We build free-standing jib cranes for workshops that have no overhead crane. We need one that one person can swing by hand, carrying a trolley and hoist that the customer supplies.

1. **Load:** 900 kg anywhere along the boom, plus up to 120 kg of hoist and trolley. Allow 25% for shock. A proof lift of 1,125 kg plus hoist must leave no permanent set.
2. **Reach:** the hook serves 0.7 to 3.9 m from the mast's axis, round the full circle and without a stop. It hangs at the middle of a trolley 250 mm long.
3. **Room:** at least 3.2 m clear under the boom. Anything hanging lower beside the mast leaves 2.0 m. Nothing may rise above 4.4 m or sweep beyond 5.1 m from the axis.
4. **Swing:** no more than 200 N to start the full load by hand. The boom stays where it is left.
5. **Level:** the tip sinks no more than 30 mm when 900 kg is lifted. Its height can be set at erection by 20 mm up or down.
6. **Knocks:** 12 kN upward beside the mast, as from a fork truck, must not lift the boom off.
7. **Foundation:** six M24 cast-in anchors on a 914 mm circle, each up to 5 mm out of place.
8. **Trolley:** it runs on a lower flange 127 mm wide and must be stopped at both ends.
9. **Erection:** no single lift above 750 kg.
10. **Surroundings:** indoors, dusty, unheated.
11. **Volume and cost:** 200 a year. This is a middle-priced product, and cost counts after safety.

## Design

## What the load does to the mast

The hoist and 900 kg weigh 10.0 kN, or 12.5 kN with shock, and I size for that. The crane is rated at 8.9 kN (2,000 lb). The boom reaches 4,570 mm from the mast's axis. Its outer stop lets the hook run to 4.37 m, so I load it there.

- Moment: 12.5 × 4.37 plus 4.8 for the beam's own weight = 59 kN m.
- Stress limit: 0.6 of yield, 213 MPa in S355 up to 16 mm thick and 207 MPa in the thicker plates.

## Turning under 59 kN m

A box head hangs from the boom and surrounds the top of the mast. A pivot on top carries the weight, and two rollers lower down press on the pipe. They sit 1.21 m below the pivot bearing, so the level force is 59 / 1.21 = 49 kN.

| Choice | Alternative | Why it loses |
|---|---|---|
| Pivot and rollers | Slewing ring, 400 mm | Couple of 59 / 0.4 = 148 kN, an expensive bought part, and flat seats on two large weldments |
| Rollers | Greased sliding collar | At friction 0.15 it needs 40 kN × 0.15 × 0.178 m / 4.37 m = 240 N at the hook, before any acceleration |
| Boom 305 mm deep | 254 mm deep | About 7 mm more sag, 34 mm in all |
| Boom bolted to head | One weldment | 4.9 m long and over 1.6 m high in the jig, paint shop and truck |

A longer head would lower the forces. I stop at 1,340 mm, which keeps the underside 2.32 m above the floor and the roller nip out of easy reach.

## The pivot

A 22212 spherical roller bearing takes both weight and side force. Its inner ring is pressed on a 60 mm pin, and the housing under the beam slides over its outer ring. It aligns itself: 20 mm of tip setting leans the head by 15 arcmin, more than a cheaper taper roller bearing stands. With 17 kN of thrust on 49 kN of side load it sees 49 + 2.8 × 17 = 97 kN, against a static rating of 166 kN. For life the load counts as 0.67 × 49 + 4.2 × 17 = 104 kN, which a dynamic rating of 156 kN bears for about 3.9 million turns. A hundred turns each working day make 0.5 million in 20 years. The housing opens downward, and its skirt runs round the pin with a 1 mm greased gap against dust.

An angle inside the head reaches 12 mm under the mast cap's rim, so an upward knock cannot lift the head off.

The knock also tilts the head off its rollers. At 0.7 m from the axis, 12 kN gives 8.4 kN m and the angle's pull adds 1.4, less 4.8 for the beam's weight. The rear spacer, 0.44 m below the bearing, catches these 5.0 kN m against the pipe with 11.4 kN. This catch tube is 36 × 16 mm hollow bar and bends at 272 MPa, above the limit for daily loads but below the yield of 355 MPa, which counts for a rare knock; the front spacers' 21.3 mm tube would see 1,790 MPa. Its gap to the pipe is 6 mm, of which 4 mm remain at the highest tip setting.

## Rollers on a plain pipe

Two rollers at ±25° each take 49 / (2 cos 25°) = 27 kN. Each runs on two 6309 bearings, at 13.5 kN against a static rating of 31.5 kN. A single roller would leave a factor of only 1.3.

The mast is 355.6 × 12.7 mm pipe. Overall bending is 59 kN m / 1,132 cm³ = 52 MPa, so the wall under a roller decides its thickness. I estimate 143 MPa there, to be tested. Wall bending goes roughly with 1/t², so 9.5 mm would see about 255 MPa.

## Keeping the boom's slope

The head's rear plate is 2 mm lower than its front plate over 616 mm. The unloaded tip therefore stands 15 mm high while the head hangs plumb. The bearing's seat is bored to that slope.

The overhang pulls the boom's back plate up with 59.4 / 0.626 = 95 kN. Six M20 bolts at 410 N m clamp about 615 kN. The pivot's level force may relieve them by up to 49 kN, which leaves 566 kN, so the plate needs friction of 0.17, or 0.23 if the bolts clamp a quarter less. Brushed steel gives about 0.3. Paint might not give that, so both faces stay bare.

The rollers sit in a cage that slides 6 mm each way in the head, which moves the tip 23 mm. Four side bolts clamp it. Four long tension bolts set it and catch it if it slips.

## The foot

The worst anchor pulls 2 × 59 / (6 × 0.457) less 4 kN of weight = 39 kN. Without gussets, a sixth of the 25 mm base would bend at the pipe to over 500 MPa. Six gussets, 800 mm high, carry this moment into the pipe. The 35 mm anchor holes allow 5.5 mm of error.

## Materials and processes at 200 a year

No piece repays a die or mould. Stock sections and few plate thicknesses keep the cost down.

| Pieces | Material | Process and what it asks |
|---|---|---|
| Mast pipe, beam | S355 | Sawn; beam drilled, its rear end cut to the slope |
| Base, gussets, head plates, back plate, lugs, ribs | S355 | Laser; holes wider than the plate is thick, save the lugs' M16 threads, which are drilled and tapped; room for fillets |
| Mast cap | S355 | Plasma; faced and bored on the welded mast |
| Pivot pin, housing | S355 | Turned; pin seat ground, housing's seat bored after welding |
| Cage decks, cheeks, faces | S355 | Laser; pin holes bored in line after welding |
| Restraint angle | S355 | Sawn, drilled |
| Catch tube | S355 | Sawn from hollow bar |
| Cleat, stops, spacer tubes | S235 | Sawn; cleat and stops drilled |
| Keeper bar, roller washers | S235 | Laser |
| Shims | Galvanised DX51D | Laser; picked to suit each weldment |
| Roller guard | Galvanised DX51D | Laser, folded |
| Rollers | C45 | Turned from hollow bar |
| Roller pins | 42CrMo4 | Turned from pre-treated bar |

Bought parts are bearings, grease nipples, anchors, threaded rod, and class 8.8 bolts with their nuts and washers. The trolley stops are sized for a level knock of one fifth of the design load, 2.5 kN a pair.

## Two lifts on site

1. Weld and machine the mast, head, boom and cage, then paint them.
2. Press the pivot bearing onto its pin. Fit the rollers in the cage, and the cage in the head.
3. Stand the mast on its anchors and plumb it.
4. Bolt head and boom together on the floor.
5. Lower them 40 mm off centre until the rollers have passed the wider mast cap, then onto the pivot.
6. Fit the restraint angle and the catch tube, which could not pass the cap, and the two front spacer tubes.
7. Set the tip, and the cage square to the pipe. Fit the roller guard, the inner stops, the trolley, then the outer stops.

## Check against the brief

| Need | Verdict |
|---|---|
| 1 Load | Sized for 12.5 kN; proof lift to be tested |
| 2 Reach | Met: 0.62 to 4.37 m, full circle |
| 3 Room | Met: 3.58 m under the cleat, 2.31 m under the roller guard's screws, top at 4.00 m at the highest setting, tip at 4.57 m |
| 4 Swing | Staying where it is left: missed until the brake named below is worked out. Push: to be tested; at an assumed 1% rolling resistance the rollers take 44 kN × 0.01 × 0.178 m / 4.37 m = 18 N at the hook, or 27 N with the hook at 0.7 m, the brake's drag comes on top, heaviest there too, and the rest of the push accelerates the load |
| 5 Level | Sag to be tested: beam 13, mast 12, head and base an estimated 2, together 27 mm at the hook. The tip sinks about 1.5 mm more, and the pipe wall's give under the rollers adds to this. Just 0.4 mm there would use up the last 1.5 mm, so the give has to be worked out before release, and the pipe made thicker if it is more. Setting: met, ±23 mm. At 20 mm the head leans by 15 arcmin, which the pivot bearing follows. The rollers would tilt as much, so the cage is set square to the pipe: 0.24 mm between its side bolts, which have 1 mm of play each way in their slots |
| 6 Knocks | Met by calculation: 12 less 4.8 kN of weight leaves 7.2 kN; the angle yields near 10 kN, and the catch tube stops the head's tilt |
| 7 Foundation | Met: 5.5 mm |
| 8 Trolley | Met: 127 mm flange, stops at both ends |
| 9 Erection | Met: mast about 670 kg, jib about 485 kg |
| 10 Surroundings | Painted, with a greased skirt and sealed rollers; sealing, and rust on the roller track where its paint wears off, to be tested |
| 11 Cost | Not costed; material, bought parts and labour have to be priced before release |

**Weak spots, all still open:**
- The cage's side bolts need friction of about 0.2 on galvanised shims. If they slip, the tension bolts take the force, 12 kN each against a proof load of 91 kN. The side bolts' torque has to be set.
- The tip setting turns with the boom, so it cannot make up for a leaning mast. The base must be shimmed until the mast is plumb.
- Under full load, a lean beyond about 1.6 mm per metre (18 N × 4.37 m / 48.5 kN m) may make the boom drift. A spring-loaded brake pad on the pipe must hold it; its drag has to be worked out, as it adds to the push.
- An upward knock above about 1.1 kN at the tip tilts the head off its rollers. The catch tube stops the tip after about 65 mm, but yields above about 2.5 kN there. The buyer must be asked whether harder knocks can strike the tip; if so, the tube must be stronger.
- A raised arm could reach the roller nip, 2.34 m up. A folded sheet guard under the cage closes it from below, behind and in front, 5 mm off the pipe. Above 2.47 m it is open, so the nip still needs a risk assessment.
- Three grease points need regular service, from a ladder. Grease lines must bring them to the head's lower edge, within reach of a low platform; their routes and fittings have to be worked out.

**Still missing from the model below:**
- Brake and grease lines: no release without them, for people's safety.

design.py (build123d, millimetres) builds the pieces and their assembly, and ends with product, the parts list, where each made piece names the folder of its shop programs. Its other words: bodies: what moves as one, the first standing still; joins: how the copies of a body hold; joints: a tree, each at 0 in the pose drawn; couples: gears, screws, belts and cables; order: each copy with the way it comes from, and how far; show: about six seconds of the product at work; stands: false if it is held, hung or bolted down; mounted: what a wall, door or bench holds; planet: wheels on a carrier; carries: the load of its use; yearly: how many are made in a year; spec: the ratings, loads, sizes and flows of such a product.

FILE: design.py
"""Free-standing jib crane: 2,000 lb, 15 ft span, 12 ft under the boom, swung all round by hand."""
from math import atan, cos, degrees, radians, sin, tan

from build123d import *

UNDER_BOOM, SPAN = 3660, 4570
RATED_N, LOAD_FACTOR = 8900, 1.4  # 15% for hoist and trolley, 25% for impact

# Mast
MAST_D, MAST_WALL = 355.6, 12.7  # 14 in extra-strong pipe, on which the rollers run
MAST_R = MAST_D / 2
BASE_D, BASE_T = 1000, 25  # thickness
DRAIN_D = 300  # vents and drains the pipe
ANCHORS, ANCHOR_CIRCLE, ANCHOR_ANGLE, ANCHOR_L = 6, 914, 31, 80
ANCHOR_D, ANCHOR_HOLE = 24, 35  # cast-in M24 bolts may stand 5.5 off; 1 1/4 in bolts pass too
GUSSET_H, GUSSET_FOOT, GUSSET_TOP, GUSSET_ANGLE = 800, 262, 50, 25
GUSSET_T, GUSSET_TOE = 20, 20
GUSSET_SNIPE = 12  # clears the seam round the pipe
CAP_D, CAP_T, CAP_HOLE, CAP_TOP = 400, 29, 60, UNDER_BOOM - 120  # faced and bored true to the welded pipe
PIPE_L = CAP_TOP - CAP_T - BASE_T

# The boom lies on the head's front plate and on its lower rear plate, so that the tip stands span / 300 high
# while the head hangs plumb and the pivot bearing runs square
REAR_DROP = 2
BOOM_Z = UNDER_BOOM - REAR_DROP / 2  # the beam's underside on the mast's axis

# Top pivot, on an ISO 15 spherical roller bearing 22212, which follows the head when the tip is set
BARREL_BORE, BARREL_D, BARREL_W = 60, 110, 28
BARREL_RACE_R, BARREL_ROLL_W, BARREL_RING_D = 49.5, 24, 72
SHAFT_FIT, BORE_PLAY = 0.02, 0.04  # m6 grips the inner ring; H7 lets the housing slide over the outer one
HOUSING_D, HOUSING_H, SEAT_DEPTH, GREASE_ROOM_D, GREASE_ROOM_H = 145, 88, 40, 98, 12
SKIRT_D, SKIRT_H, SEAT_STOCK = 112, 18, 1  # the stock is bored out of the bearing's seat after welding
SEAT_Z = BOOM_Z - SEAT_DEPTH
PIVOT_D = SKIRT_D - 2  # the narrow gap to the housing's skirt keeps grease in and dirt out
PIVOT_BODY, PIVOT_SEAT, PIVOT_ROOT_R, SHOULDER_D, SHOULDER_H = SEAT_Z - BARREL_W - CAP_TOP, 34, 1.5, 70, 6
SPIGOT_D, SPIGOT_L = CAP_HOLE - 0.1, CAP_T - 2
EYE_THREAD, EYE_PITCH, EYE_TAP, EYE_CORE = 20, 2.5, 34, 42  # for the erector's DIN 580 eye bolt, which lifts the mast
CHAMFER, LEAD_IN = 1, 3  # seats begin with a cone CHAMFER deep and LEAD_IN long
NIPPLE_D, NIPPLE_PITCH, NIPPLE_THREAD, NIPPLE_Y, GREASE_D = 10, 1, 5.5, 38, 5  # DIN 71412 M10x1

# Boom
BEAM_H, BEAM_W, BEAM_WEB, BEAM_FLANGE = 305, 127, 9, 14  # S12 x 31.8 with parallel flanges
BACK_T, BACK_W, BACK_KNEE = 20, 180, 150
BOOM_HOLE = 22  # for M20
# The back bolts, at 410 N m, hold the boom's slope by friction: back plate and rear plate meet on brushed, unpainted faces
BACK_HOLES = [(y, z) for z in (-45, -118, -191) for y in (-50, 50)]  # from the head's top
CLEAT_LEG, CLEAT_T, CLEAT_L = 75, 10, 170
CLEAT_HOLES = [(y, -45) for y in (-38, 38)]
SHIM_T, SHIM_L, SHIM_H = 3, 160, 74  # picked from 1 to 5 thick, to fit the welded boom to the welded head
BEAM_ROOT = 32  # the rolled web is flat from this height up
STOP_LEG, STOP_T, STOP_L, STOP_HOLE = 65, 8, 130, 18
STOP_GAUGE, STOP_ROWS, STOP_Z = 38, (-35, 35), BEAM_ROOT + STOP_L / 2
STOP_FACES = [(495, -1), (SPAN - 72, 1)]  # where the trolley strikes, and the way of the bolted leg
WEB_HOLES = [(x + way * STOP_GAUGE, STOP_Z + row) for x, way in STOP_FACES for row in STOP_ROWS]

# Head; heights count from its top
HEAD_L, HEAD_W, HEAD_H, HEAD_T = 636, 444, 1340, 12  # thickness
HEAD_X, INNER_W = HEAD_L / 2, HEAD_W - 2 * HEAD_T
BOX_H, CROSS_T = 225, 20  # front and rear plate
BOOM_SLOPE = degrees(atan(REAR_DROP / (HEAD_L - CROSS_T)))
TOP_HOLE, TOP_DROP = 190, 4  # the top plate clears the bearing housing and the beam
SLING_HOLES, SLING_D = [(70, -150), (70, 150)], 50  # over the head's centre of mass
RODS, ROD_HOLE, ROD_L = [(250, -495), (250, -995), (-202, -495)], 14, 485
SPACER_D, SPACER_WALL = 21.3, 2.8  # 1/2 in pipe
CATCH_D, CATCH_BORE = 36, 16  # the rear spacer catches the head against the pipe when the boom is knocked up
RESTRAINT_REACH, RESTRAINT_LEG, RESTRAINT_T, RESTRAINT_L = 110, 70, 12, 170
RESTRAINT_Z = CAP_TOP - CAP_T - 3 - UNDER_BOOM  # 3 under the cap's rim
RESTRAINT_HOLES = [(y, z - RESTRAINT_Z) for y, z in BACK_HOLES[-2:]]

# Roller cage
CAGE_Z, CAGE_H, CAGE_FRONT = -1265, 140, 300
CAGE_SHIM_T = 2  # picked from 1 to 3 thick each side, to fit the welded cage to the welded head
CAGE_W = INNER_W - 2 * CAGE_SHIM_T
DECK_W = CAGE_W - 20  # decks and faces leave the cheeks a land for outside fillets
CAGE_REAR, DECK_T, MAST_GAP = 160, 12, 10
CAGE_GAP = CAGE_H - 2 * DECK_T
FACE_T, WINDOW_W = 12, 230
CHEEK_T, CHEEK_L = 20, CAGE_FRONT - FACE_T - CAGE_REAR
CAGE_THREAD, CAGE_HOLE, SIDE_BOLTS = 16, 18, (198, 252)  # the side bolts hold the cage by friction on unpainted faces
CAGE_TRAVEL = 6  # each way in the slots, to set the head plumb; it moves the boom's tip by 23
TENSION_Y, TENSION_ROWS = 178, (-32, 32)
LUG_T, LUG_W, LUG_X = 25, 55, CAGE_REAR - 15
RIB_T, RIB_Z, RIB_REAR, RIB_FRONT, RIB_TOE, RIB_LAND = 12, CAGE_H / 2 + 12, 40, 280, 12, 10  # braces the lug

# Rollers, each on two ISO 15 ball bearings 6309 whose sealed sides face outward; grease goes in between them
ROLLER_D, ROLLER_BORE, ROLLER_EDGE, ROLLER_ANGLE = 120, 88, 2, 25
ROLLER_X = (MAST_R + ROLLER_D / 2) * cos(radians(ROLLER_ANGLE))
ROLLER_Y = (MAST_R + ROLLER_D / 2) * sin(radians(ROLLER_ANGLE))
ROLLERS = [(ROLLER_X, -ROLLER_Y), (ROLLER_X, ROLLER_Y)]
BEARING_BORE, BEARING_D, BEARING_W, BEARING_EDGE = 45, 100, 25, 1.5
BALL_D, BALL_CIRCLE, INNER_RING_D, OUTER_RING_BORE = 17.5, 72.5, 62, 83
ROLLER_FIT = 0.03  # interference: N7 round the outer rings, which turn under the load
THRUST_BORE, THRUST_D, THRUST_T, END_PLAY = 45.5, 58, 6, 1  # the washers touch the inner rings only
ROLLER_H = CAGE_GAP - 2 * THRUST_T - END_PLAY
PIN_D, PIN_HEAD_D, PIN_L = BEARING_BORE - 0.04, 52, CAGE_H + 16  # f7: it slides through decks and bearings by hand
PIN_EDGE, PIN_TAP, PIN_OUTLET_Z = 2, 8, 88
PIN_PASSAGE = PIN_L - PIN_OUTLET_Z + GREASE_D
KEEPER_L, KEEPER_W, KEEPER_T, KEEPER_BITE, KEEPER_SLOT = 250, 40, 6, 6, 7
KEEPER_THREAD, KEEPER_HOLE, KEEPER_ROWS = 10, 11, (-40, 40)
KEEPER_X = ROLLER_X + BEARING_BORE / 2 - KEEPER_BITE + 0.3 + KEEPER_W / 2

# Roller guard, screwed under the cage into the lower deck's keeper threads; keeps hands out of the roller nip
GUARD_REAR, GUARD_FRONT, GUARD_W, GUARD_H, GUARD_T, GUARD_GAP = 100, 320, 410, 145, 2, 5

# Fasteners, class 8.8; the tables go by thread size
BACK_BOLT_L, CLEAT_BOLT_L, STOP_BOLT_L, SIDE_BOLT_L, TENSION_BOLT_L, KEEPER_SCREW_L = 80, 60, 50, 40, 180, 20
HEX_FLATS = {10: 16, 12: 18, 16: 24, 20: 30, 24: 36}
BOLT_HEAD = {10: 6.4, 16: 10, 20: 12.5}  # ISO 4017
NUT_H = {12: 10.8, 16: 14.8, 20: 18, 24: 21.5}  # ISO 4032
COLLAR_D, COLLAR_H = 16.9, 3.6  # holds the nylon insert of an ISO 7040 M12 nut
WASHER = {12: (13, 24, 2.5), 16: (17, 30, 3), 24: (25, 50, 10)}  # ISO 7089, M24 DIN 7349: bore, outside, thickness
LOCK_WASHER = {10: (10.2, 18.1, 2.2), 16: (16.2, 27.4, 3.5), 20: (20.2, 33.6, 4), 24: (24.5, 40, 5)}  # DIN 127 B

UP = (Align.CENTER, Align.CENTER, Align.MIN)
DOWN = (Align.CENTER, Align.CENTER, Align.MAX)


def ring(bore, outside, height):
    with BuildPart() as part:
        with BuildSketch():
            Circle(outside / 2)
            Circle(bore / 2, mode=Mode.SUBTRACT)
        extrude(amount=height)
    return part.part


def angle(reach, leg, wall, length, holes, hole_d):
    """Angle along y with its heel on that axis: one leg reaches along +x, the drilled one hangs down."""
    with BuildPart() as part:
        with BuildSketch(Plane.XZ):  # without the rolled root radius
            Rectangle(reach, wall, align=(Align.MIN, Align.MAX))
            Rectangle(wall, leg, align=(Align.MIN, Align.MAX))
        extrude(amount=length / 2, both=True)
        with BuildSketch(Plane.YZ):
            with Locations(holes):
                Circle(hole_d / 2)
        extrude(amount=wall, mode=Mode.SUBTRACT)
    return part.part


def cross_plate(holes, drop=0):
    with BuildPart() as part:
        with BuildSketch():
            with Locations((0, -drop)):
                Rectangle(INNER_W, BOX_H - drop, align=(Align.CENTER, Align.MAX))
            with Locations(holes):
                Circle(BOOM_HOLE / 2, mode=Mode.SUBTRACT)
        extrude(amount=CROSS_T)
    return part.part


def cheek_plate(thickness, hole_d):
    with BuildPart() as part:
        with BuildSketch():
            Rectangle(CHEEK_L, CAGE_GAP, align=(Align.MIN, Align.CENTER))
            with Locations([(x - CAGE_REAR, 0) for x in SIDE_BOLTS]):
                Circle(hole_d / 2, mode=Mode.SUBTRACT)
        extrude(amount=thickness)
    return part.part


def make_base_plate():
    with BuildPart() as part:
        with BuildSketch():
            Circle(BASE_D / 2)
            Circle(DRAIN_D / 2, mode=Mode.SUBTRACT)
            with PolarLocations(ANCHOR_CIRCLE / 2, ANCHORS):
                Circle(ANCHOR_HOLE / 2, mode=Mode.SUBTRACT)
        extrude(amount=BASE_T)
    return part.part


def make_mast_pipe():
    return ring(MAST_D - 2 * MAST_WALL, MAST_D, PIPE_L)


def make_gusset():
    with BuildPart() as part:
        with BuildSketch():
            Polygon((GUSSET_SNIPE, 0), (GUSSET_FOOT, 0), (GUSSET_FOOT, GUSSET_TOE), (GUSSET_TOP, GUSSET_H),
                    (0, GUSSET_H), (0, GUSSET_SNIPE), align=None)
        extrude(amount=GUSSET_T)
    return part.part


def make_mast_cap():
    with BuildPart() as part:
        Cylinder(CAP_D / 2, CAP_T, align=UP)
        with Locations((0, 0, CAP_T)):
            CounterSinkHole(CAP_HOLE / 2, CAP_HOLE / 2 + CHAMFER, counter_sink_angle=90)
    return part.part


def make_pivot_pin():
    seat, step, top = (BARREL_BORE + SHAFT_FIT) / 2, PIVOT_BODY - SHOULDER_H, PIVOT_BODY + PIVOT_SEAT
    with BuildPart() as part:
        with BuildSketch(Plane.XZ) as half:
            Polygon((0, -SPIGOT_L), (SPIGOT_D / 2 - CHAMFER, -SPIGOT_L), (SPIGOT_D / 2, CHAMFER - SPIGOT_L),
                    (SPIGOT_D / 2, 0), (PIVOT_D / 2, 0), (PIVOT_D / 2, step - LEAD_IN), (PIVOT_D / 2 - CHAMFER, step),
                    (SHOULDER_D / 2, step), (SHOULDER_D / 2, PIVOT_BODY), (seat, PIVOT_BODY),
                    (seat, top - LEAD_IN), (seat - CHAMFER, top), (0, top), align=None)
            fillet(half.vertices().sort_by_distance((seat, PIVOT_BODY, 0))[0], PIVOT_ROOT_R)
        revolve(axis=Axis.Z)
        with Locations((0, 0, top)):
            Hole(EYE_THREAD / 2, EYE_TAP)
            Hole((EYE_THREAD - EYE_PITCH) / 2, EYE_CORE)
    return part.part


def make_bearing_housing():
    rough, skirt, room = BARREL_D / 2 - SEAT_STOCK, SKIRT_D / 2, GREASE_ROOM_D / 2
    roof, shoulder, mouth = GREASE_ROOM_H - SEAT_DEPTH, -SEAT_DEPTH - SEAT_STOCK, SKIRT_H - HOUSING_H
    with BuildPart() as part:
        with BuildSketch(Plane.XZ):
            Polygon((skirt + CHAMFER, -HOUSING_H), (HOUSING_D / 2 - CHAMFER, -HOUSING_H), (HOUSING_D / 2, CHAMFER - HOUSING_H),
                    (HOUSING_D / 2, 0), (0, 0), (0, roof), (room, roof), (room, shoulder), (rough, shoulder),
                    (rough, mouth + 2 * LEAD_IN), (skirt, mouth), (skirt, LEAD_IN - HOUSING_H), align=None)
        revolve(axis=Axis.Z)
        with Locations(Rot(0, BOOM_SLOPE, 0) * Pos(0, 0, -SEAT_DEPTH)):  # the bearing's seat is plumb under the rising boom
            Cylinder((BARREL_D + BORE_PLAY) / 2, HOUSING_H, align=DOWN, mode=Mode.SUBTRACT)
        with Locations((0, NIPPLE_Y)):
            Hole(GREASE_D / 2)
    return part.part


def make_beam():
    with BuildPart() as part:
        with BuildSketch(Plane.YZ.offset(-HEAD_X)):
            with Locations((0, BEAM_H / 2)):
                Rectangle(BEAM_WEB, BEAM_H)
                with GridLocations(0, BEAM_H - BEAM_FLANGE, 1, 2):
                    Rectangle(BEAM_W, BEAM_FLANGE)
        extrude(amount=HEAD_X + SPAN)
        split(bisect_by=Plane.YZ.rotated((0, BOOM_SLOPE, 0)).offset(-HEAD_X))  # the back plate stands plumb
        with BuildSketch(Plane.XZ):
            with Locations(WEB_HOLES):
                Circle(STOP_HOLE / 2)
        extrude(amount=BEAM_WEB, both=True, mode=Mode.SUBTRACT)
        with Locations((0, NIPPLE_Y)):
            Cylinder(NIPPLE_D / 2, BEAM_FLANGE, align=UP, mode=Mode.SUBTRACT)
    return part.part


def make_back_plate():
    top = BEAM_H - REAR_DROP
    with BuildPart() as part:
        with BuildSketch():
            Polygon((0, -BOX_H), (BACK_W / 2, -BOX_H), (BACK_W / 2, BACK_KNEE), (BEAM_W / 2, top), (0, top), align=None)
            mirror(about=Plane.YZ)
            with Locations(BACK_HOLES):
                Circle(BOOM_HOLE / 2, mode=Mode.SUBTRACT)
        extrude(amount=BACK_T)
    return part.part


def make_boom_cleat():
    return angle(CLEAT_LEG, CLEAT_LEG, CLEAT_T, CLEAT_L, CLEAT_HOLES, BOOM_HOLE)


def make_cleat_shim():
    with BuildPart() as part:
        with BuildSketch():
            RectangleRounded(SHIM_L, SHIM_H, 3, align=(Align.CENTER, Align.MAX))
            with Locations(CLEAT_HOLES):
                Circle(BOOM_HOLE / 2, mode=Mode.SUBTRACT)
        extrude(amount=SHIM_T)
    return part.part


def make_trolley_stop():
    return angle(STOP_LEG, STOP_LEG, STOP_T, STOP_L, [(row, -STOP_GAUGE) for row in STOP_ROWS], STOP_HOLE)


def make_restraint_angle():
    return angle(RESTRAINT_REACH, RESTRAINT_LEG, RESTRAINT_T, RESTRAINT_L, RESTRAINT_HOLES, BOOM_HOLE)


def make_side_plate():
    with BuildPart() as part:
        with BuildSketch():
            Polygon((HEAD_X, 0), (-HEAD_X, 0), (-HEAD_X, -BOX_H), (0, -HEAD_H), (HEAD_X, -HEAD_H), align=None)
            with Locations(RODS):
                Circle(ROD_HOLE / 2, mode=Mode.SUBTRACT)
            with Locations([(x, CAGE_Z) for x in SIDE_BOLTS]):
                SlotCenterToCenter(2 * CAGE_TRAVEL, CAGE_HOLE, mode=Mode.SUBTRACT)
        extrude(amount=HEAD_T)
    return part.part


def make_front_plate():
    return cross_plate(CLEAT_HOLES)


def make_rear_plate():
    return cross_plate(BACK_HOLES, REAR_DROP)


def make_top_plate():
    with BuildPart() as part:
        Box(HEAD_L - 2 * CROSS_T, INNER_W, HEAD_T, align=UP)
        Hole(TOP_HOLE / 2)
        with Locations(SLING_HOLES):
            Hole(SLING_D / 2)
    return part.part


def make_spacer_tube():
    return ring(SPACER_D - 2 * SPACER_WALL, SPACER_D, INNER_W)


def make_catch_tube():
    return ring(CATCH_BORE, CATCH_D, INNER_W)


def make_tension_lug():
    with BuildPart() as part:
        with BuildSketch():
            with Locations((0, RIB_Z)):
                Rectangle(LUG_W, RIB_Z + CAGE_H / 2, align=(Align.MAX, Align.MAX))
            with Locations([(TENSION_Y - INNER_W / 2, row) for row in TENSION_ROWS]):
                Circle(CAGE_THREAD / 2, mode=Mode.SUBTRACT)
        extrude(amount=LUG_T)
    return part.part


def make_lug_rib():
    with BuildPart() as part:
        with BuildSketch():
            Polygon((RIB_REAR, 0), (RIB_FRONT, 0), (RIB_FRONT, RIB_TOE), (LUG_X + RIB_LAND, LUG_W),
                    (LUG_X - LUG_T - RIB_LAND, LUG_W), (RIB_REAR, RIB_TOE), align=None)
        extrude(amount=RIB_T)
    return part.part


def make_cage_deck():
    with BuildPart() as part:
        with BuildSketch():
            with Locations((CAGE_REAR, 0)):
                Rectangle(CAGE_FRONT - CAGE_REAR, DECK_W, align=(Align.MIN, Align.CENTER))
            Circle(MAST_R + MAST_GAP, mode=Mode.SUBTRACT)
        extrude(amount=DECK_T)
        with Locations(ROLLERS):
            Hole(BEARING_BORE / 2)
        with Locations([(KEEPER_X, y) for y in KEEPER_ROWS]):
            Hole(KEEPER_THREAD / 2)
    return part.part


def make_cage_cheek():
    return cheek_plate(CHEEK_T, CAGE_THREAD)


def make_cage_shim():
    return cheek_plate(CAGE_SHIM_T, CAGE_HOLE)


def make_cage_face():
    with BuildPart() as part:
        with BuildSketch():
            Rectangle((DECK_W - WINDOW_W) / 2, CAGE_GAP, align=(Align.MAX, Align.CENTER))
            with Locations([(TENSION_Y - DECK_W / 2, row) for row in TENSION_ROWS]):
                Circle(CAGE_HOLE / 2, mode=Mode.SUBTRACT)
        extrude(amount=FACE_T)
    return part.part


def make_roller():
    seat, end = (BEARING_D - ROLLER_FIT) / 2, ROLLER_H / 2
    with BuildPart() as part:
        with BuildSketch(Plane.XZ) as half:
            Polygon((ROLLER_BORE / 2, 0), (ROLLER_D / 2, 0), (ROLLER_D / 2, end), (seat + CHAMFER, end),
                    (seat, end - LEAD_IN), (seat, end - BEARING_W), (ROLLER_BORE / 2, end - BEARING_W), align=None)
            mirror(about=Plane.XZ)
            chamfer(half.vertices().group_by(Axis.X)[-1], ROLLER_EDGE)
        revolve(axis=Axis.Z)
    return part.part


def make_roller_pin():
    with BuildPart() as part:
        Cylinder(PIN_D / 2, CAGE_H, align=UP)
        with Locations((0, 0, CAGE_H)):
            Cylinder(PIN_HEAD_D / 2, PIN_L - CAGE_H, align=UP)
        rims = part.edges().filter_by(GeomType.CIRCLE).sort_by(Axis.Z)
        chamfer([rims[0], rims[-1]], PIN_EDGE)
        with Locations((0, 0, PIN_L)):
            Hole(NIPPLE_D / 2, PIN_TAP)
            Hole((NIPPLE_D - NIPPLE_PITCH) / 2, PIN_PASSAGE)
        with Locations(Plane.YZ.shift_origin((0, 0, PIN_OUTLET_Z))):
            Cylinder(GREASE_D / 2, PIN_D, align=UP, mode=Mode.SUBTRACT)
        with Locations((BEARING_BORE / 2 - KEEPER_BITE, 0, CAGE_H + KEEPER_T / 2)):  # keeper slot
            Box(PIN_HEAD_D, PIN_HEAD_D, KEEPER_SLOT, align=(Align.MIN, Align.CENTER, Align.CENTER), mode=Mode.SUBTRACT)
    return part.part


def make_roller_washer():
    return ring(THRUST_BORE, THRUST_D, THRUST_T)


def make_keeper_bar():
    with BuildPart() as part:
        with BuildSketch():
            RectangleRounded(KEEPER_W, KEEPER_L, 3)
            with Locations([(0, y) for y in KEEPER_ROWS]):
                Circle(KEEPER_HOLE / 2, mode=Mode.SUBTRACT)
        extrude(amount=KEEPER_T)
    return part.part


def make_roller_guard():
    with BuildPart() as part:
        for wall, mode in ((0, Mode.ADD), (GUARD_T, Mode.SUBTRACT)):  # a folded tray, open at its sides
            with BuildSketch(Plane.XZ) as tray:
                with Locations((GUARD_REAR + wall, wall)):
                    Rectangle(GUARD_FRONT - GUARD_REAR - 2 * wall, GUARD_H, align=(Align.MIN, Align.MIN))
                fillet(tray.vertices().group_by(Axis.Y)[0], 2 * GUARD_T - wall)
            extrude(amount=GUARD_W / 2 + wall, both=True, mode=mode)
        Cylinder(MAST_R + GUARD_GAP, 3 * GUARD_H, mode=Mode.SUBTRACT)
        with Locations([(KEEPER_X, y) for y in KEEPER_ROWS]):
            Hole(KEEPER_HOLE / 2)
    return part.part


def make_pivot_outer_ring():
    with BuildPart() as part:
        Cylinder(BARREL_D / 2, BARREL_W, align=UP)
        chamfer(part.edges().filter_by(GeomType.CIRCLE), BEARING_EDGE)
        with Locations((0, 0, BARREL_W / 2)):
            Sphere(BARREL_RACE_R, mode=Mode.SUBTRACT)
    return part.part


def make_pivot_inner_ring():
    with BuildPart() as part:
        with Locations((0, 0, BARREL_W / 2)):
            Sphere(BARREL_RACE_R - 0.05)  # rollers and cage as one ring
            Cylinder(BARREL_D / 2, BARREL_ROLL_W, mode=Mode.INTERSECT)
            Cylinder(BARREL_RING_D / 2, BARREL_W)
        Hole(BARREL_BORE / 2)
        chamfer(part.edges().filter_by(GeomType.CIRCLE).group_by(SortBy.RADIUS)[0], BEARING_EDGE)
    return part.part


def make_bearing_outer_ring():
    with BuildPart() as part:
        Cylinder(BEARING_D / 2, BEARING_W, align=UP)
        chamfer(part.edges().filter_by(GeomType.CIRCLE), BEARING_EDGE)
        Hole(OUTER_RING_BORE / 2)
        with Locations((0, 0, BEARING_W / 2)):
            Torus(BALL_CIRCLE / 2, BALL_D / 2 + 0.05, mode=Mode.SUBTRACT)
        with Locations((0, 0, 0.8)):  # seal
            add(ring(INNER_RING_D + 0.1, OUTER_RING_BORE, 1.5))
    return part.part


def make_bearing_inner_ring():
    with BuildPart() as part:
        add(ring(BEARING_BORE, INNER_RING_D, BEARING_W))
        chamfer(part.edges().filter_by(GeomType.CIRCLE).group_by(SortBy.RADIUS)[0], BEARING_EDGE)
        with Locations((0, 0, BEARING_W / 2)):
            Torus(BALL_CIRCLE / 2, BALL_D / 2)  # balls and cage as one ring
    return part.part


def make_grease_nipple():
    with BuildPart() as part:
        Cylinder(NIPPLE_D / 2, NIPPLE_THREAD, align=DOWN)
        chamfer(part.edges().sort_by(Axis.Z)[0], 0.6)
        with BuildSketch():
            RegularPolygon(5.5, 6, major_radius=False, rotation=30)
        extrude(amount=3)
        with BuildSketch(Plane.XZ):
            Polygon((0, 3), (3, 3), (2.45, 4.4), (2.45, 5.8), (3.25, 6.8), (3.25, 7.9), (1.6, 10.5), (0, 10.5), align=None)
        revolve(axis=Axis.Z)
        with Locations((0, 0, 3)):
            Cylinder(1.25, 3 + NIPPLE_THREAD, align=DOWN, mode=Mode.SUBTRACT)
    return part.part


def hexagon(d, height):
    flat = HEX_FLATS[d] / 2
    with BuildPart() as part:
        Cylinder(1.2 * flat, height, align=UP)
        chamfer(part.edges().filter_by(GeomType.CIRCLE), 0.22 * flat)
        with BuildSketch():
            RegularPolygon(flat, 6, major_radius=False)
        extrude(amount=height, mode=Mode.INTERSECT)
    return part.part


def make_bolt(d, length):
    with BuildPart() as part:
        Cylinder(d / 2, length, align=DOWN)
        chamfer(part.edges().sort_by(Axis.Z)[0], 0.6)
        add(hexagon(d, BOLT_HEAD[d]))
    return part.part


def make_nut(d):
    with BuildPart() as part:
        add(hexagon(d, NUT_H[d]))
        Hole(d / 2)
    return part.part


def make_tie_nut():
    with BuildPart() as part:
        add(hexagon(12, NUT_H[12]))
        Cylinder(COLLAR_D / 2, NUT_H[12] + COLLAR_H, align=UP)
        fillet(part.edges().sort_by(Axis.Z)[-1], 1.25)
        Hole(12 / 2)
    return part.part


def make_rod(d, length):
    with BuildPart() as part:
        Cylinder(d / 2, length, align=DOWN)
        chamfer(part.edges().filter_by(GeomType.CIRCLE), 0.6)
    return part.part


def make_washer(d):
    return ring(*WASHER[d])


def make_lock_washer(d):
    bore, outside, thick = LOCK_WASHER[d]
    with BuildPart() as part:
        add(ring(bore, outside, thick))
        with Locations(Location((outside / 2, 0, thick / 2), (30, 0, 0))):
            Box(outside / 2, 0.8, 4 * thick, mode=Mode.SUBTRACT)
    return part.part


def facing_x(x, y, z, way=1):
    """A place whose z points along x, or against it, and whose y points up."""
    return Location(Plane((x, y, z), x_dir=(0, way, 0), z_dir=(way, 0, 0)))


def facing_y(x, y, z, way=-1):
    return Location(Plane((x, y, z), x_dir=(-way, 0, 0), z_dir=(0, way, 0)))


def over(washer):
    return Pos(0, 0, washer[2])


def copies(name, last, first=1):
    return [f"{name}-{n}" for n in range(first, last + 1)]


def lock_washer(d, grams):
    bore, outside, thick = LOCK_WASHER[d]
    return {"bought": f"spring lock washer M{d}, DIN 127 B, {bore} x {outside} x {thick}",
            "material": "zinc steel", "finish": "zinc steel", "grams": grams}


def put(names, way, travel):
    return {"put": [names] if isinstance(names, str) else names, "from": way, "travel": travel}


SIDES = (-1, 1)
CLEAT_X = HEAD_X + SHIM_T
CAGE_MID = UNDER_BOOM + CAGE_Z
CAGE_LOW, CAGE_TOP = CAGE_MID - CAGE_H / 2, CAGE_MID + CAGE_H / 2
ROLLER_Z = CAGE_LOW + DECK_T + THRUST_T + ROLLER_H / 2

if __name__ == "__main__":
    anchors = [Rot(0, 0, ANCHOR_ANGLE + 360 * n / ANCHORS) * Pos(ANCHOR_CIRCLE / 2, 0, BASE_T) for n in range(ANCHORS)]
    gussets = [Rot(0, 0, GUSSET_ANGLE + 360 * n / ANCHORS) * facing_y(MAST_R, GUSSET_T / 2, BASE_T) for n in range(ANCHORS)]
    boom = Pos(0, 0, BOOM_Z) * Rot(0, -BOOM_SLOPE, 0)
    pivot = Pos(0, 0, SEAT_Z - BARREL_W)
    pins = [Pos(x, y, CAGE_LOW) for x, y in ROLLERS]
    rollers = [Pos(x, y, ROLLER_Z) for x, y in ROLLERS]
    roller_ends = [p * Rot(turn, 0, 0) * Pos(0, 0, -ROLLER_H / 2) for p in rollers for turn in (0, 180)]
    keeper_seats = [Pos(KEEPER_X, y, CAGE_TOP + KEEPER_T) for y in KEEPER_ROWS]
    guard_seats = [Pos(KEEPER_X, y, CAGE_LOW - GUARD_T) * Rot(180, 0, 0) for y in KEEPER_ROWS]
    slots = [facing_y(x, s * HEAD_W / 2, CAGE_MID, s) for s in SIDES for x in SIDE_BOLTS]
    side_seats = [p * over(WASHER[16]) for p in slots]
    tension_seats = [facing_x(CAGE_FRONT, s * TENSION_Y, CAGE_MID + z) for s in SIDES for z in TENSION_ROWS]
    rod_seats = [facing_y(x, s * HEAD_W / 2, UNDER_BOOM + z, s) for s in SIDES for x, z in RODS]
    boom_seats = [facing_x(CROSS_T - HEAD_X + (RESTRAINT_T if z < RESTRAINT_Z else 0), y, UNDER_BOOM + z) for y, z in BACK_HOLES]
    boom_seats += [facing_x(HEAD_X - CROSS_T, y, UNDER_BOOM + z, -1) for y, z in CLEAT_HOLES]
    stops = [boom * Location(Plane((x, s * BEAM_WEB / 2, STOP_Z), x_dir=(0, s, 0), z_dir=(-way, 0, 0)))
             for s in SIDES for x, way in STOP_FACES]
    stop_heads, stop_seats = ([boom * facing_y(x, s * (BEAM_WEB / 2 + STOP_T), z, s) for x, z in WEB_HOLES] for s in SIDES)
    nipples = [p * Pos(0, 0, PIN_L) for p in pins] + [boom * Pos(0, NIPPLE_Y, BEAM_FLANGE)]
    lugs = [facing_x(LUG_X - LUG_T / 2, s * INNER_W / 2, CAGE_MID, s) * Pos(0, 0, -LUG_T / 2) for s in SIDES]
    ribs = [Pos(0, s * INNER_W / 2, CAGE_MID + RIB_Z + RIB_T / 2) * Rot(90 + 90 * s, 0, 0) * Pos(0, 0, -RIB_T / 2) for s in SIDES]
    faces = [facing_x(CAGE_FRONT - FACE_T / 2, s * DECK_W / 2, CAGE_MID, s) * Pos(0, 0, -FACE_T / 2) for s in SIDES]

    assembly = Compound(children=[
        Rot(0, 0, ANCHOR_ANGLE) * make_base_plate(),  # Base plate-1
        Pos(0, 0, BASE_T) * make_mast_pipe(),  # Mast pipe-1
        *[p * make_gusset() for p in gussets],  # Gusset
        Pos(0, 0, CAP_TOP - CAP_T) * make_mast_cap(),  # Mast cap-1
        Pos(0, 0, CAP_TOP) * make_pivot_pin(),  # Pivot pin-1
        *[p * Pos(0, 0, ANCHOR_L - BASE_T) * make_rod(ANCHOR_D, ANCHOR_L) for p in anchors],  # Anchor stud
        *[p * make_washer(ANCHOR_D) for p in anchors],  # Anchor washer
        *[p * over(WASHER[ANCHOR_D]) * make_lock_washer(ANCHOR_D) for p in anchors],  # Anchor lock washer
        *[p * over(WASHER[ANCHOR_D]) * over(LOCK_WASHER[ANCHOR_D]) * make_nut(ANCHOR_D) for p in anchors],  # Anchor nut
        pivot * make_pivot_inner_ring(),  # Pivot inner ring-1
        pivot * make_pivot_outer_ring(),  # Pivot outer ring-1
        boom * make_bearing_housing(),  # Bearing housing-1
        boom * make_beam(),  # Beam-1
        facing_x(-HEAD_X - BACK_T, 0, UNDER_BOOM) * make_back_plate(),  # Back plate-1
        Pos(CLEAT_X, 0, UNDER_BOOM) * make_boom_cleat(),  # Boom cleat-1
        facing_x(HEAD_X, 0, UNDER_BOOM) * make_cleat_shim(),  # Cleat shim-1
        *[p * make_trolley_stop() for p in stops],  # Trolley stop
        *[p * make_bolt(16, STOP_BOLT_L) for p in stop_heads],  # Stop bolt
        *[p * make_lock_washer(16) for p in stop_seats],  # Stop lock washer
        *[p * over(LOCK_WASHER[16]) * make_nut(16) for p in stop_seats],  # Stop nut
        *[facing_y(0, y, UNDER_BOOM) * make_side_plate() for y in (-INNER_W / 2, HEAD_W / 2)],  # Side plate
        facing_x(HEAD_X - CROSS_T, 0, UNDER_BOOM) * make_front_plate(),  # Front plate-1
        facing_x(-HEAD_X, 0, UNDER_BOOM) * make_rear_plate(),  # Rear plate-1
        Pos(0, 0, UNDER_BOOM - TOP_DROP - HEAD_T) * make_top_plate(),  # Top plate-1
        *[p * make_tension_lug() for p in lugs],  # Tension lug
        *[p * make_lug_rib() for p in ribs],  # Lug rib
        Pos(CROSS_T - HEAD_X, 0, UNDER_BOOM + RESTRAINT_Z) * make_restraint_angle(),  # Restraint angle-1
        *[facing_x(-HEAD_X - BACK_T, y, UNDER_BOOM + z, -1) * make_bolt(20, BACK_BOLT_L) for y, z in BACK_HOLES],  # Back bolt
        *[facing_x(CLEAT_X + CLEAT_T, y, UNDER_BOOM + z) * make_bolt(20, CLEAT_BOLT_L) for y, z in CLEAT_HOLES],  # Cleat bolt
        *[p * make_lock_washer(20) for p in boom_seats],  # Boom lock washer
        *[p * over(LOCK_WASHER[20]) * make_nut(20) for p in boom_seats],  # Boom nut
        *[facing_y(x, INNER_W / 2, UNDER_BOOM + z) * make_spacer_tube() for x, z in RODS[:2]],  # Spacer tube
        facing_y(RODS[2][0], INNER_W / 2, UNDER_BOOM + RODS[2][1]) * make_catch_tube(),  # Catch tube-1
        *[facing_y(x, -ROD_L / 2, UNDER_BOOM + z) * make_rod(12, ROD_L) for x, z in RODS],  # Tie rod
        *[p * make_washer(12) for p in rod_seats],  # Tie washer
        *[p * over(WASHER[12]) * make_tie_nut() for p in rod_seats],  # Tie nut
        *[Pos(0, 0, z) * make_cage_deck() for z in (CAGE_LOW, CAGE_TOP - DECK_T)],  # Cage deck
        *[facing_y(CAGE_REAR, y, CAGE_MID) * make_cage_cheek() for y in (CHEEK_T - CAGE_W / 2, CAGE_W / 2)],  # Cage cheek
        *[facing_y(CAGE_REAR, y, CAGE_MID) * make_cage_shim() for y in (-CAGE_W / 2, INNER_W / 2)],  # Cage shim
        *[p * make_cage_face() for p in faces],  # Cage face
        *[p * make_washer(16) for p in slots],  # Cage washer
        *[p * make_lock_washer(16) for p in side_seats + tension_seats],  # Cage lock washer
        *[p * over(LOCK_WASHER[16]) * make_bolt(16, SIDE_BOLT_L) for p in side_seats],  # Side bolt
        *[p * over(LOCK_WASHER[16]) * make_bolt(16, TENSION_BOLT_L) for p in tension_seats],  # Tension bolt
        *[p * make_roller() for p in rollers],  # Roller
        *[p * make_bearing_outer_ring() for p in roller_ends],  # Bearing outer ring
        *[p * make_bearing_inner_ring() for p in roller_ends],  # Bearing inner ring
        *[p * Pos(0, 0, -THRUST_T) * make_roller_washer() for p in roller_ends],  # Roller washer
        *[p * make_roller_pin() for p in pins],  # Roller pin
        Pos(KEEPER_X, 0, CAGE_TOP) * make_keeper_bar(),  # Keeper bar-1
        Pos(0, 0, CAGE_LOW - GUARD_T) * make_roller_guard(),  # Roller guard-1
        *[p * make_lock_washer(10) for p in keeper_seats + guard_seats],  # Keeper washer
        *[p * over(LOCK_WASHER[10]) * make_bolt(10, KEEPER_SCREW_L) for p in keeper_seats + guard_seats],  # Keeper screw
        *[p * make_grease_nipple() for p in nipples],  # Grease nipple
    ])

S235, S355 = "mild steel S235", "structural steel S355"
YELLOW, BLACK = "#e8a238 paint", "#33292a paint"
BARREL_BEARING = {"bought": "spherical roller bearing 22212, 60 x 110 x 28", "material": "bearing steel 100Cr6",
                  "finish": "ground steel"}
BALL_BEARING = {"bought": "deep groove ball bearing 6309-RS C3, sealed on one side, 45 x 100 x 25, 55.3 kN",
                "material": "bearing steel 100Cr6", "finish": "ground steel"}
MADE = [
    (S355, YELLOW, ["Base plate", "Mast pipe", "Gusset", "Mast cap", "Pivot pin", "Bearing housing", "Beam", "Back plate",
                    "Side plate", "Front plate", "Rear plate", "Top plate", "Tension lug", "Lug rib", "Cage deck", "Cage cheek",
                    "Cage face", "Restraint angle", "Catch tube"]),
    (S235, YELLOW, ["Boom cleat", "Spacer tube", "Keeper bar"]),
    (S235, "zinc steel", ["Roller washer"]),
    ("galvanised steel DX51D", "zinc steel", ["Cleat shim", "Cage shim", "Roller guard"]),
    (S235, BLACK, ["Trolley stop"]),
    ("steel C45", YELLOW, ["Roller"]),
    ("alloy steel 42CrMo4", "blackened steel", ["Roller pin"]),
]
ABOVE, BELOW, FRONT, REAR, NEAR, FAR = [0, 0, 1], [0, 0, -1], [1, 0, 0], [-1, 0, 0], [0, -1, 0], [0, 1, 0]
UNDER_REAR, UNDER_FRONT = ([[-45 * s, 0, 0], [0, 0, -BOX_H], [200 * s, 0, 0]] for s in SIDES)  # ways into the head
# MIG, each copy on the left to each on the right: 8 fillets throughout, the head's from inside; the beads are left off
# No seam lies under the flange at the back plate or at the cleat's heel, where the head seats
WELDS = [
    (["Base plate-1", "Mast cap-1"], ["Mast pipe-1"]),
    (copies("Gusset", ANCHORS), ["Base plate-1", "Mast pipe-1"]),
    (["Pivot pin-1"], ["Mast cap-1"]),
    (["Bearing housing-1", "Back plate-1", "Boom cleat-1"], ["Beam-1"]),
    (["Front plate-1", "Rear plate-1", "Top plate-1"], copies("Side plate", 2)),
    (["Front plate-1", "Rear plate-1"], ["Top plate-1"]),
    (copies("Cage cheek", 2) + copies("Cage face", 2), copies("Cage deck", 2)),
    *[([f"Tension lug-{n}", f"Lug rib-{n}"], [f"Side plate-{n}"]) for n in (1, 2)],
    *[([f"Lug rib-{n}"], [f"Tension lug-{n}"]) for n in (1, 2)],
    *[([f"Cage face-{n}"], [f"Cage cheek-{n}"]) for n in (1, 2)],
]
SWINGING = {
    "Bearing housing": 1, "Pivot outer ring": 1, "Beam": 1, "Back plate": 1, "Boom cleat": 1, "Trolley stop": 4,
    "Stop bolt": 4, "Stop lock washer": 4, "Stop nut": 4, "Side plate": 2, "Front plate": 1, "Rear plate": 1,
    "Top plate": 1, "Tension lug": 2, "Restraint angle": 1, "Back bolt": 6, "Cleat bolt": 2, "Boom lock washer": 8,
    "Boom nut": 8, "Spacer tube": 2, "Catch tube": 1, "Tie rod": 3, "Tie washer": 6, "Tie nut": 6, "Cage deck": 2, "Cage cheek": 2,
    "Cage face": 2, "Cage washer": 4, "Side bolt": 4, "Tension bolt": 4, "Bearing inner ring": 4, "Lug rib": 2,
    "Roller washer": 4, "Roller pin": 2, "Keeper bar": 1, "Keeper washer": 4, "Keeper screw": 4, "Grease nipple": 3,
    "Cage lock washer": 8, "Cleat shim": 1, "Cage shim": 2, "Roller guard": 1,
}

product = {
    "name": "Free-standing jib crane",
    "yearly": 200,
    "pieces": {
        **{name: {"folder": name.lower().replace(" ", "_"), "material": material, "finish": finish}
           for material, finish, names in MADE for name in names},
        "Pivot inner ring": {**BARREL_BEARING, "grams": 710},
        "Pivot outer ring": {**BARREL_BEARING, "grams": 440},
        "Bearing outer ring": {**BALL_BEARING, "grams": 400},
        "Bearing inner ring": {**BALL_BEARING, "grams": 440},
        "Grease nipple": {"bought": "grease nipple M10x1, DIN 71412 A, straight", "material": "zinc steel", "finish": "zinc steel", "grams": 6,
                          "threads": [{"male": True, "d": NIPPLE_D, "pitch": NIPPLE_PITCH, "from": [0, 0, -NIPPLE_THREAD], "to": [0, 0, 0]}]},
        # Drawn from the floor up; the rest is cast in the foundation, against which its nut draws up
        "Anchor stud": {"bought": f"hooked anchor bolt M{ANCHOR_D}, class 5.6, for 900 embedment", "material": "zinc steel",
                        "finish": "zinc steel", "threads": [{"male": True, "d": ANCHOR_D, "pitch": 3, "from": [0, 0, -ANCHOR_L], "to": [0, 0, 0]}]},
        "Anchor washer": {"bought": "heavy washer M24, DIN 7349, 25 x 50 x 10", "material": "zinc steel", "finish": "zinc steel", "grams": 115},
        "Anchor lock washer": lock_washer(24, 27),
        "Anchor nut": {"bought": "ISO4032 M24"},
        "Stop bolt": {"bought": f"ISO4017 M16x{STOP_BOLT_L}", "finish": "blackened steel"},
        "Stop lock washer": lock_washer(16, 9),
        "Stop nut": {"bought": "ISO4032 M16", "finish": "blackened steel"},
        "Back bolt": {"bought": f"ISO4017 M20x{BACK_BOLT_L}"},
        "Cleat bolt": {"bought": f"ISO4017 M20x{CLEAT_BOLT_L}"},
        "Boom lock washer": lock_washer(20, 16),
        "Boom nut": {"bought": "ISO4032 M20"},
        "Tie rod": {"bought": f"ROD M12x{ROD_L}"},
        "Tie washer": {"bought": "ISO7089 M12"},
        "Tie nut": {"bought": "ISO7040 M12"},
        "Cage washer": {"bought": "ISO7089 M16", "finish": YELLOW},  # the cage's fasteners are zinc plated and painted over once set
        "Cage lock washer": {**lock_washer(16, 9), "finish": YELLOW},
        "Side bolt": {"bought": f"ISO4017 M16x{SIDE_BOLT_L}", "finish": YELLOW},
        "Tension bolt": {"bought": f"ISO4017 M16x{TENSION_BOLT_L}", "finish": YELLOW},
        "Keeper washer": lock_washer(10, 2.6),
        "Keeper screw": {"bought": f"ISO4017 M10x{KEEPER_SCREW_L}"},
    },
    "bodies": {
        "mast": ["Base plate-1"],
        "jib": [copy for name, count in SWINGING.items() for copy in copies(name, count)],
        **{f"roller {n}": [f"Roller-{n}", *copies("Bearing outer ring", 2 * n, 2 * n - 1)] for n in (1, 2)},
    },
    "joins": [
        *[[a, b, "weld"] for left, right in WELDS for a in left for b in right],
        ["Pivot inner ring-1", "Pivot pin-1", "press"],
        *[[outer, f"Roller-{n}", "press"] for n in (1, 2) for outer in copies("Bearing outer ring", 2 * n, 2 * n - 1)],
    ],
    "joints": [
        {"name": "slew", "type": "hinge", "on": "mast", "moves": "jib", "at": [0, 0, SEAT_Z - BARREL_W / 2], "axis": ABOVE},
        *[{"name": f"roller {n}", "type": "hinge", "on": "jib", "moves": f"roller {n}", "at": [x, y, ROLLER_Z], "axis": ABOVE}
          for n, (x, y) in enumerate(ROLLERS, 1)],
    ],
    # The overhang presses both rollers on the standing pipe, round which they run like planets
    "couples": [{"follows": f"roller {n}", "drive": "slew", "between": [f"Roller-{n}", "Mast pipe-1"],
                 "ratio": MAST_D / ROLLER_D, "friction": True, "planet": True} for n in (1, 2)],
    "order": [  # the seats in cap, housing and cage are cut after welding; weldments are painted before bearings and fasteners go in
        {"group": "mast", "steps": [
            {"put": ["Base plate-1"]}, put("Mast pipe-1", ABOVE, 50), put(copies("Gusset", ANCHORS), ABOVE, PIPE_L),
            put("Mast cap-1", ABOVE, 50), put("Pivot pin-1", ABOVE, 50),
            put(["Pivot inner ring-1", "Pivot outer ring-1"], ABOVE, 50)]},
        {"group": "boom", "steps": [
            {"put": ["Beam-1"]}, put("Bearing housing-1", BELOW, 50), put("Back plate-1", REAR, 50),
            put("Boom cleat-1", BELOW, 50), put("Grease nipple-3", ABOVE, 30)]},
        *[{"group": f"roller {n}", "steps": [
            {"put": [f"Roller-{n}"]},
            put([f"Bearing outer ring-{2 * n - 1}", f"Bearing inner ring-{2 * n - 1}"], BELOW, 40),
            put([f"Bearing outer ring-{2 * n}", f"Bearing inner ring-{2 * n}"], ABOVE, 40),
            put(f"Roller washer-{2 * n - 1}", BELOW, 20), put(f"Roller washer-{2 * n}", ABOVE, 20)]} for n in (1, 2)],
        {"group": "cage", "steps": [
            {"put": ["Cage deck-1"]}, put(copies("Cage cheek", 2), ABOVE, 50), put(copies("Cage face", 2), FRONT, 50),
            put("Cage deck-2", ABOVE, 50), put("@roller 1", REAR, 150), put("@roller 2", REAR, 150),
            put(copies("Roller pin", 2), ABOVE, PIN_L), put("Keeper bar-1", FRONT, 100),
            put(copies("Keeper washer", 2), ABOVE, 30), put(copies("Keeper screw", 2), ABOVE, 40),
            put(copies("Grease nipple", 2), ABOVE, 30)]},
        {"group": "head", "steps": [
            {"put": ["Side plate-1"]}, put("Top plate-1", FAR, 50), put("Front plate-1", FRONT, 50),
            put("Rear plate-1", REAR, 50), put("Side plate-2", FAR, 50), put(copies("Lug rib", 2), BELOW, 200),
            put(copies("Tension lug", 2), BELOW, 200), put("@cage", FRONT, 200), put(copies("Cage shim", 2), BELOW, 150),
            put(copies("Cage lock washer", 8, 5), FRONT, 50), put(copies("Tension bolt", 4), FRONT, 220),
            put(copies("Cage washer", 2), NEAR, 20), put(copies("Cage lock washer", 2), NEAR, 20), put(copies("Side bolt", 2), NEAR, 50),
            put(copies("Cage washer", 4, 3), FAR, 20), put(copies("Cage lock washer", 4, 3), FAR, 20),
            put(copies("Side bolt", 4, 3), FAR, 50)]},
        {"group": "jib", "steps": [  # head and boom are bolted together on the floor
            {"put": ["@head"]}, put("@boom", ABOVE, 250), put("Cleat shim-1", BELOW, 100),
            put(copies("Back bolt", 4), REAR, 90), put(copies("Cleat bolt", 2), FRONT, 70),
            {"put": copies("Boom lock washer", 4), "path": UNDER_REAR}, {"put": copies("Boom nut", 4), "path": UNDER_REAR},
            {"put": copies("Boom lock washer", 8, 7), "path": UNDER_FRONT}, {"put": copies("Boom nut", 8, 7), "path": UNDER_FRONT}]},
        {"put": copies("Anchor stud", ANCHORS)},
        put("@mast", ABOVE, 100),
        put(copies("Anchor washer", ANCHORS), ABOVE, 60), put(copies("Anchor lock washer", ANCHORS), ABOVE, 60),
        put(copies("Anchor nut", ANCHORS), ABOVE, 60),
        # One lift, slung round the beam: off centre until the rollers have passed the cap, then down over the pivot bearing
        {"put": ["@jib"], "path": [[0, 0, 70], [40, 0, 0], [0, 0, HEAD_H]]},
        {"put": ["Restraint angle-1"], "path": [[0, 0, -100], [-150, 0, 0]]}, put(copies("Back bolt", 6, 5), REAR, 90),
        {"put": copies("Boom lock washer", 6, 5), "path": UNDER_REAR}, {"put": copies("Boom nut", 6, 5), "path": UNDER_REAR},
        put(copies("Spacer tube", 2), FRONT, 100), put("Catch tube-1", REAR, 150), put(copies("Tie rod", 3), NEAR, ROD_L),
        put(copies("Tie washer", 3), NEAR, 30), put(copies("Tie nut", 3), NEAR, 30),
        put(copies("Tie washer", 6, 4), FAR, 30), put(copies("Tie nut", 6, 4), FAR, 30),
        # The guard goes on once the tip and the cage are set
        {"put": ["Roller guard-1"], "path": [[0, 0, -GUARD_H - 20], [400, 0, 0]]},
        put(copies("Keeper washer", 4, 3), BELOW, 30), put(copies("Keeper screw", 4, 3), BELOW, 40),
        # The outer stops go on after the buyer's trolley
        put(copies("Trolley stop", 2), NEAR, 80), put(copies("Stop bolt", 4), NEAR, 120), put(copies("Trolley stop", 4, 3), FAR, 80),
        put(copies("Stop lock washer", 4), FAR, 80), put(copies("Stop nut", 4), FAR, 80),
    ],
    "show": [{"move": {"slew": -60}, "seconds": 1.5}, {"move": {"slew": 360}, "seconds": 5}],
    "carries": [{"on": ["Beam-1"], "newtons": RATED_N}],
    "stands": False,
    "mounted": ["Base plate-1", *copies("Anchor stud", ANCHORS)],
    "spec": {
        "size": [SPAN + BASE_D / 2, BASE_D, UNDER_BOOM + BEAM_H + round(SPAN / 300)],
        "grams": 1155000,
        "mates": [["Base plate-1", f"PCD {ANCHOR_CIRCLE}"], ["Beam-1", f"trolley flange {BEAM_W}"]],
        "loads": [{"on": "Beam-1", "newtons": RATED_N * LOAD_FACTOR, "way": BELOW, "at": [SPAN - 200, 0, UNDER_BOOM + BEAM_FLANGE]}],
    },
}
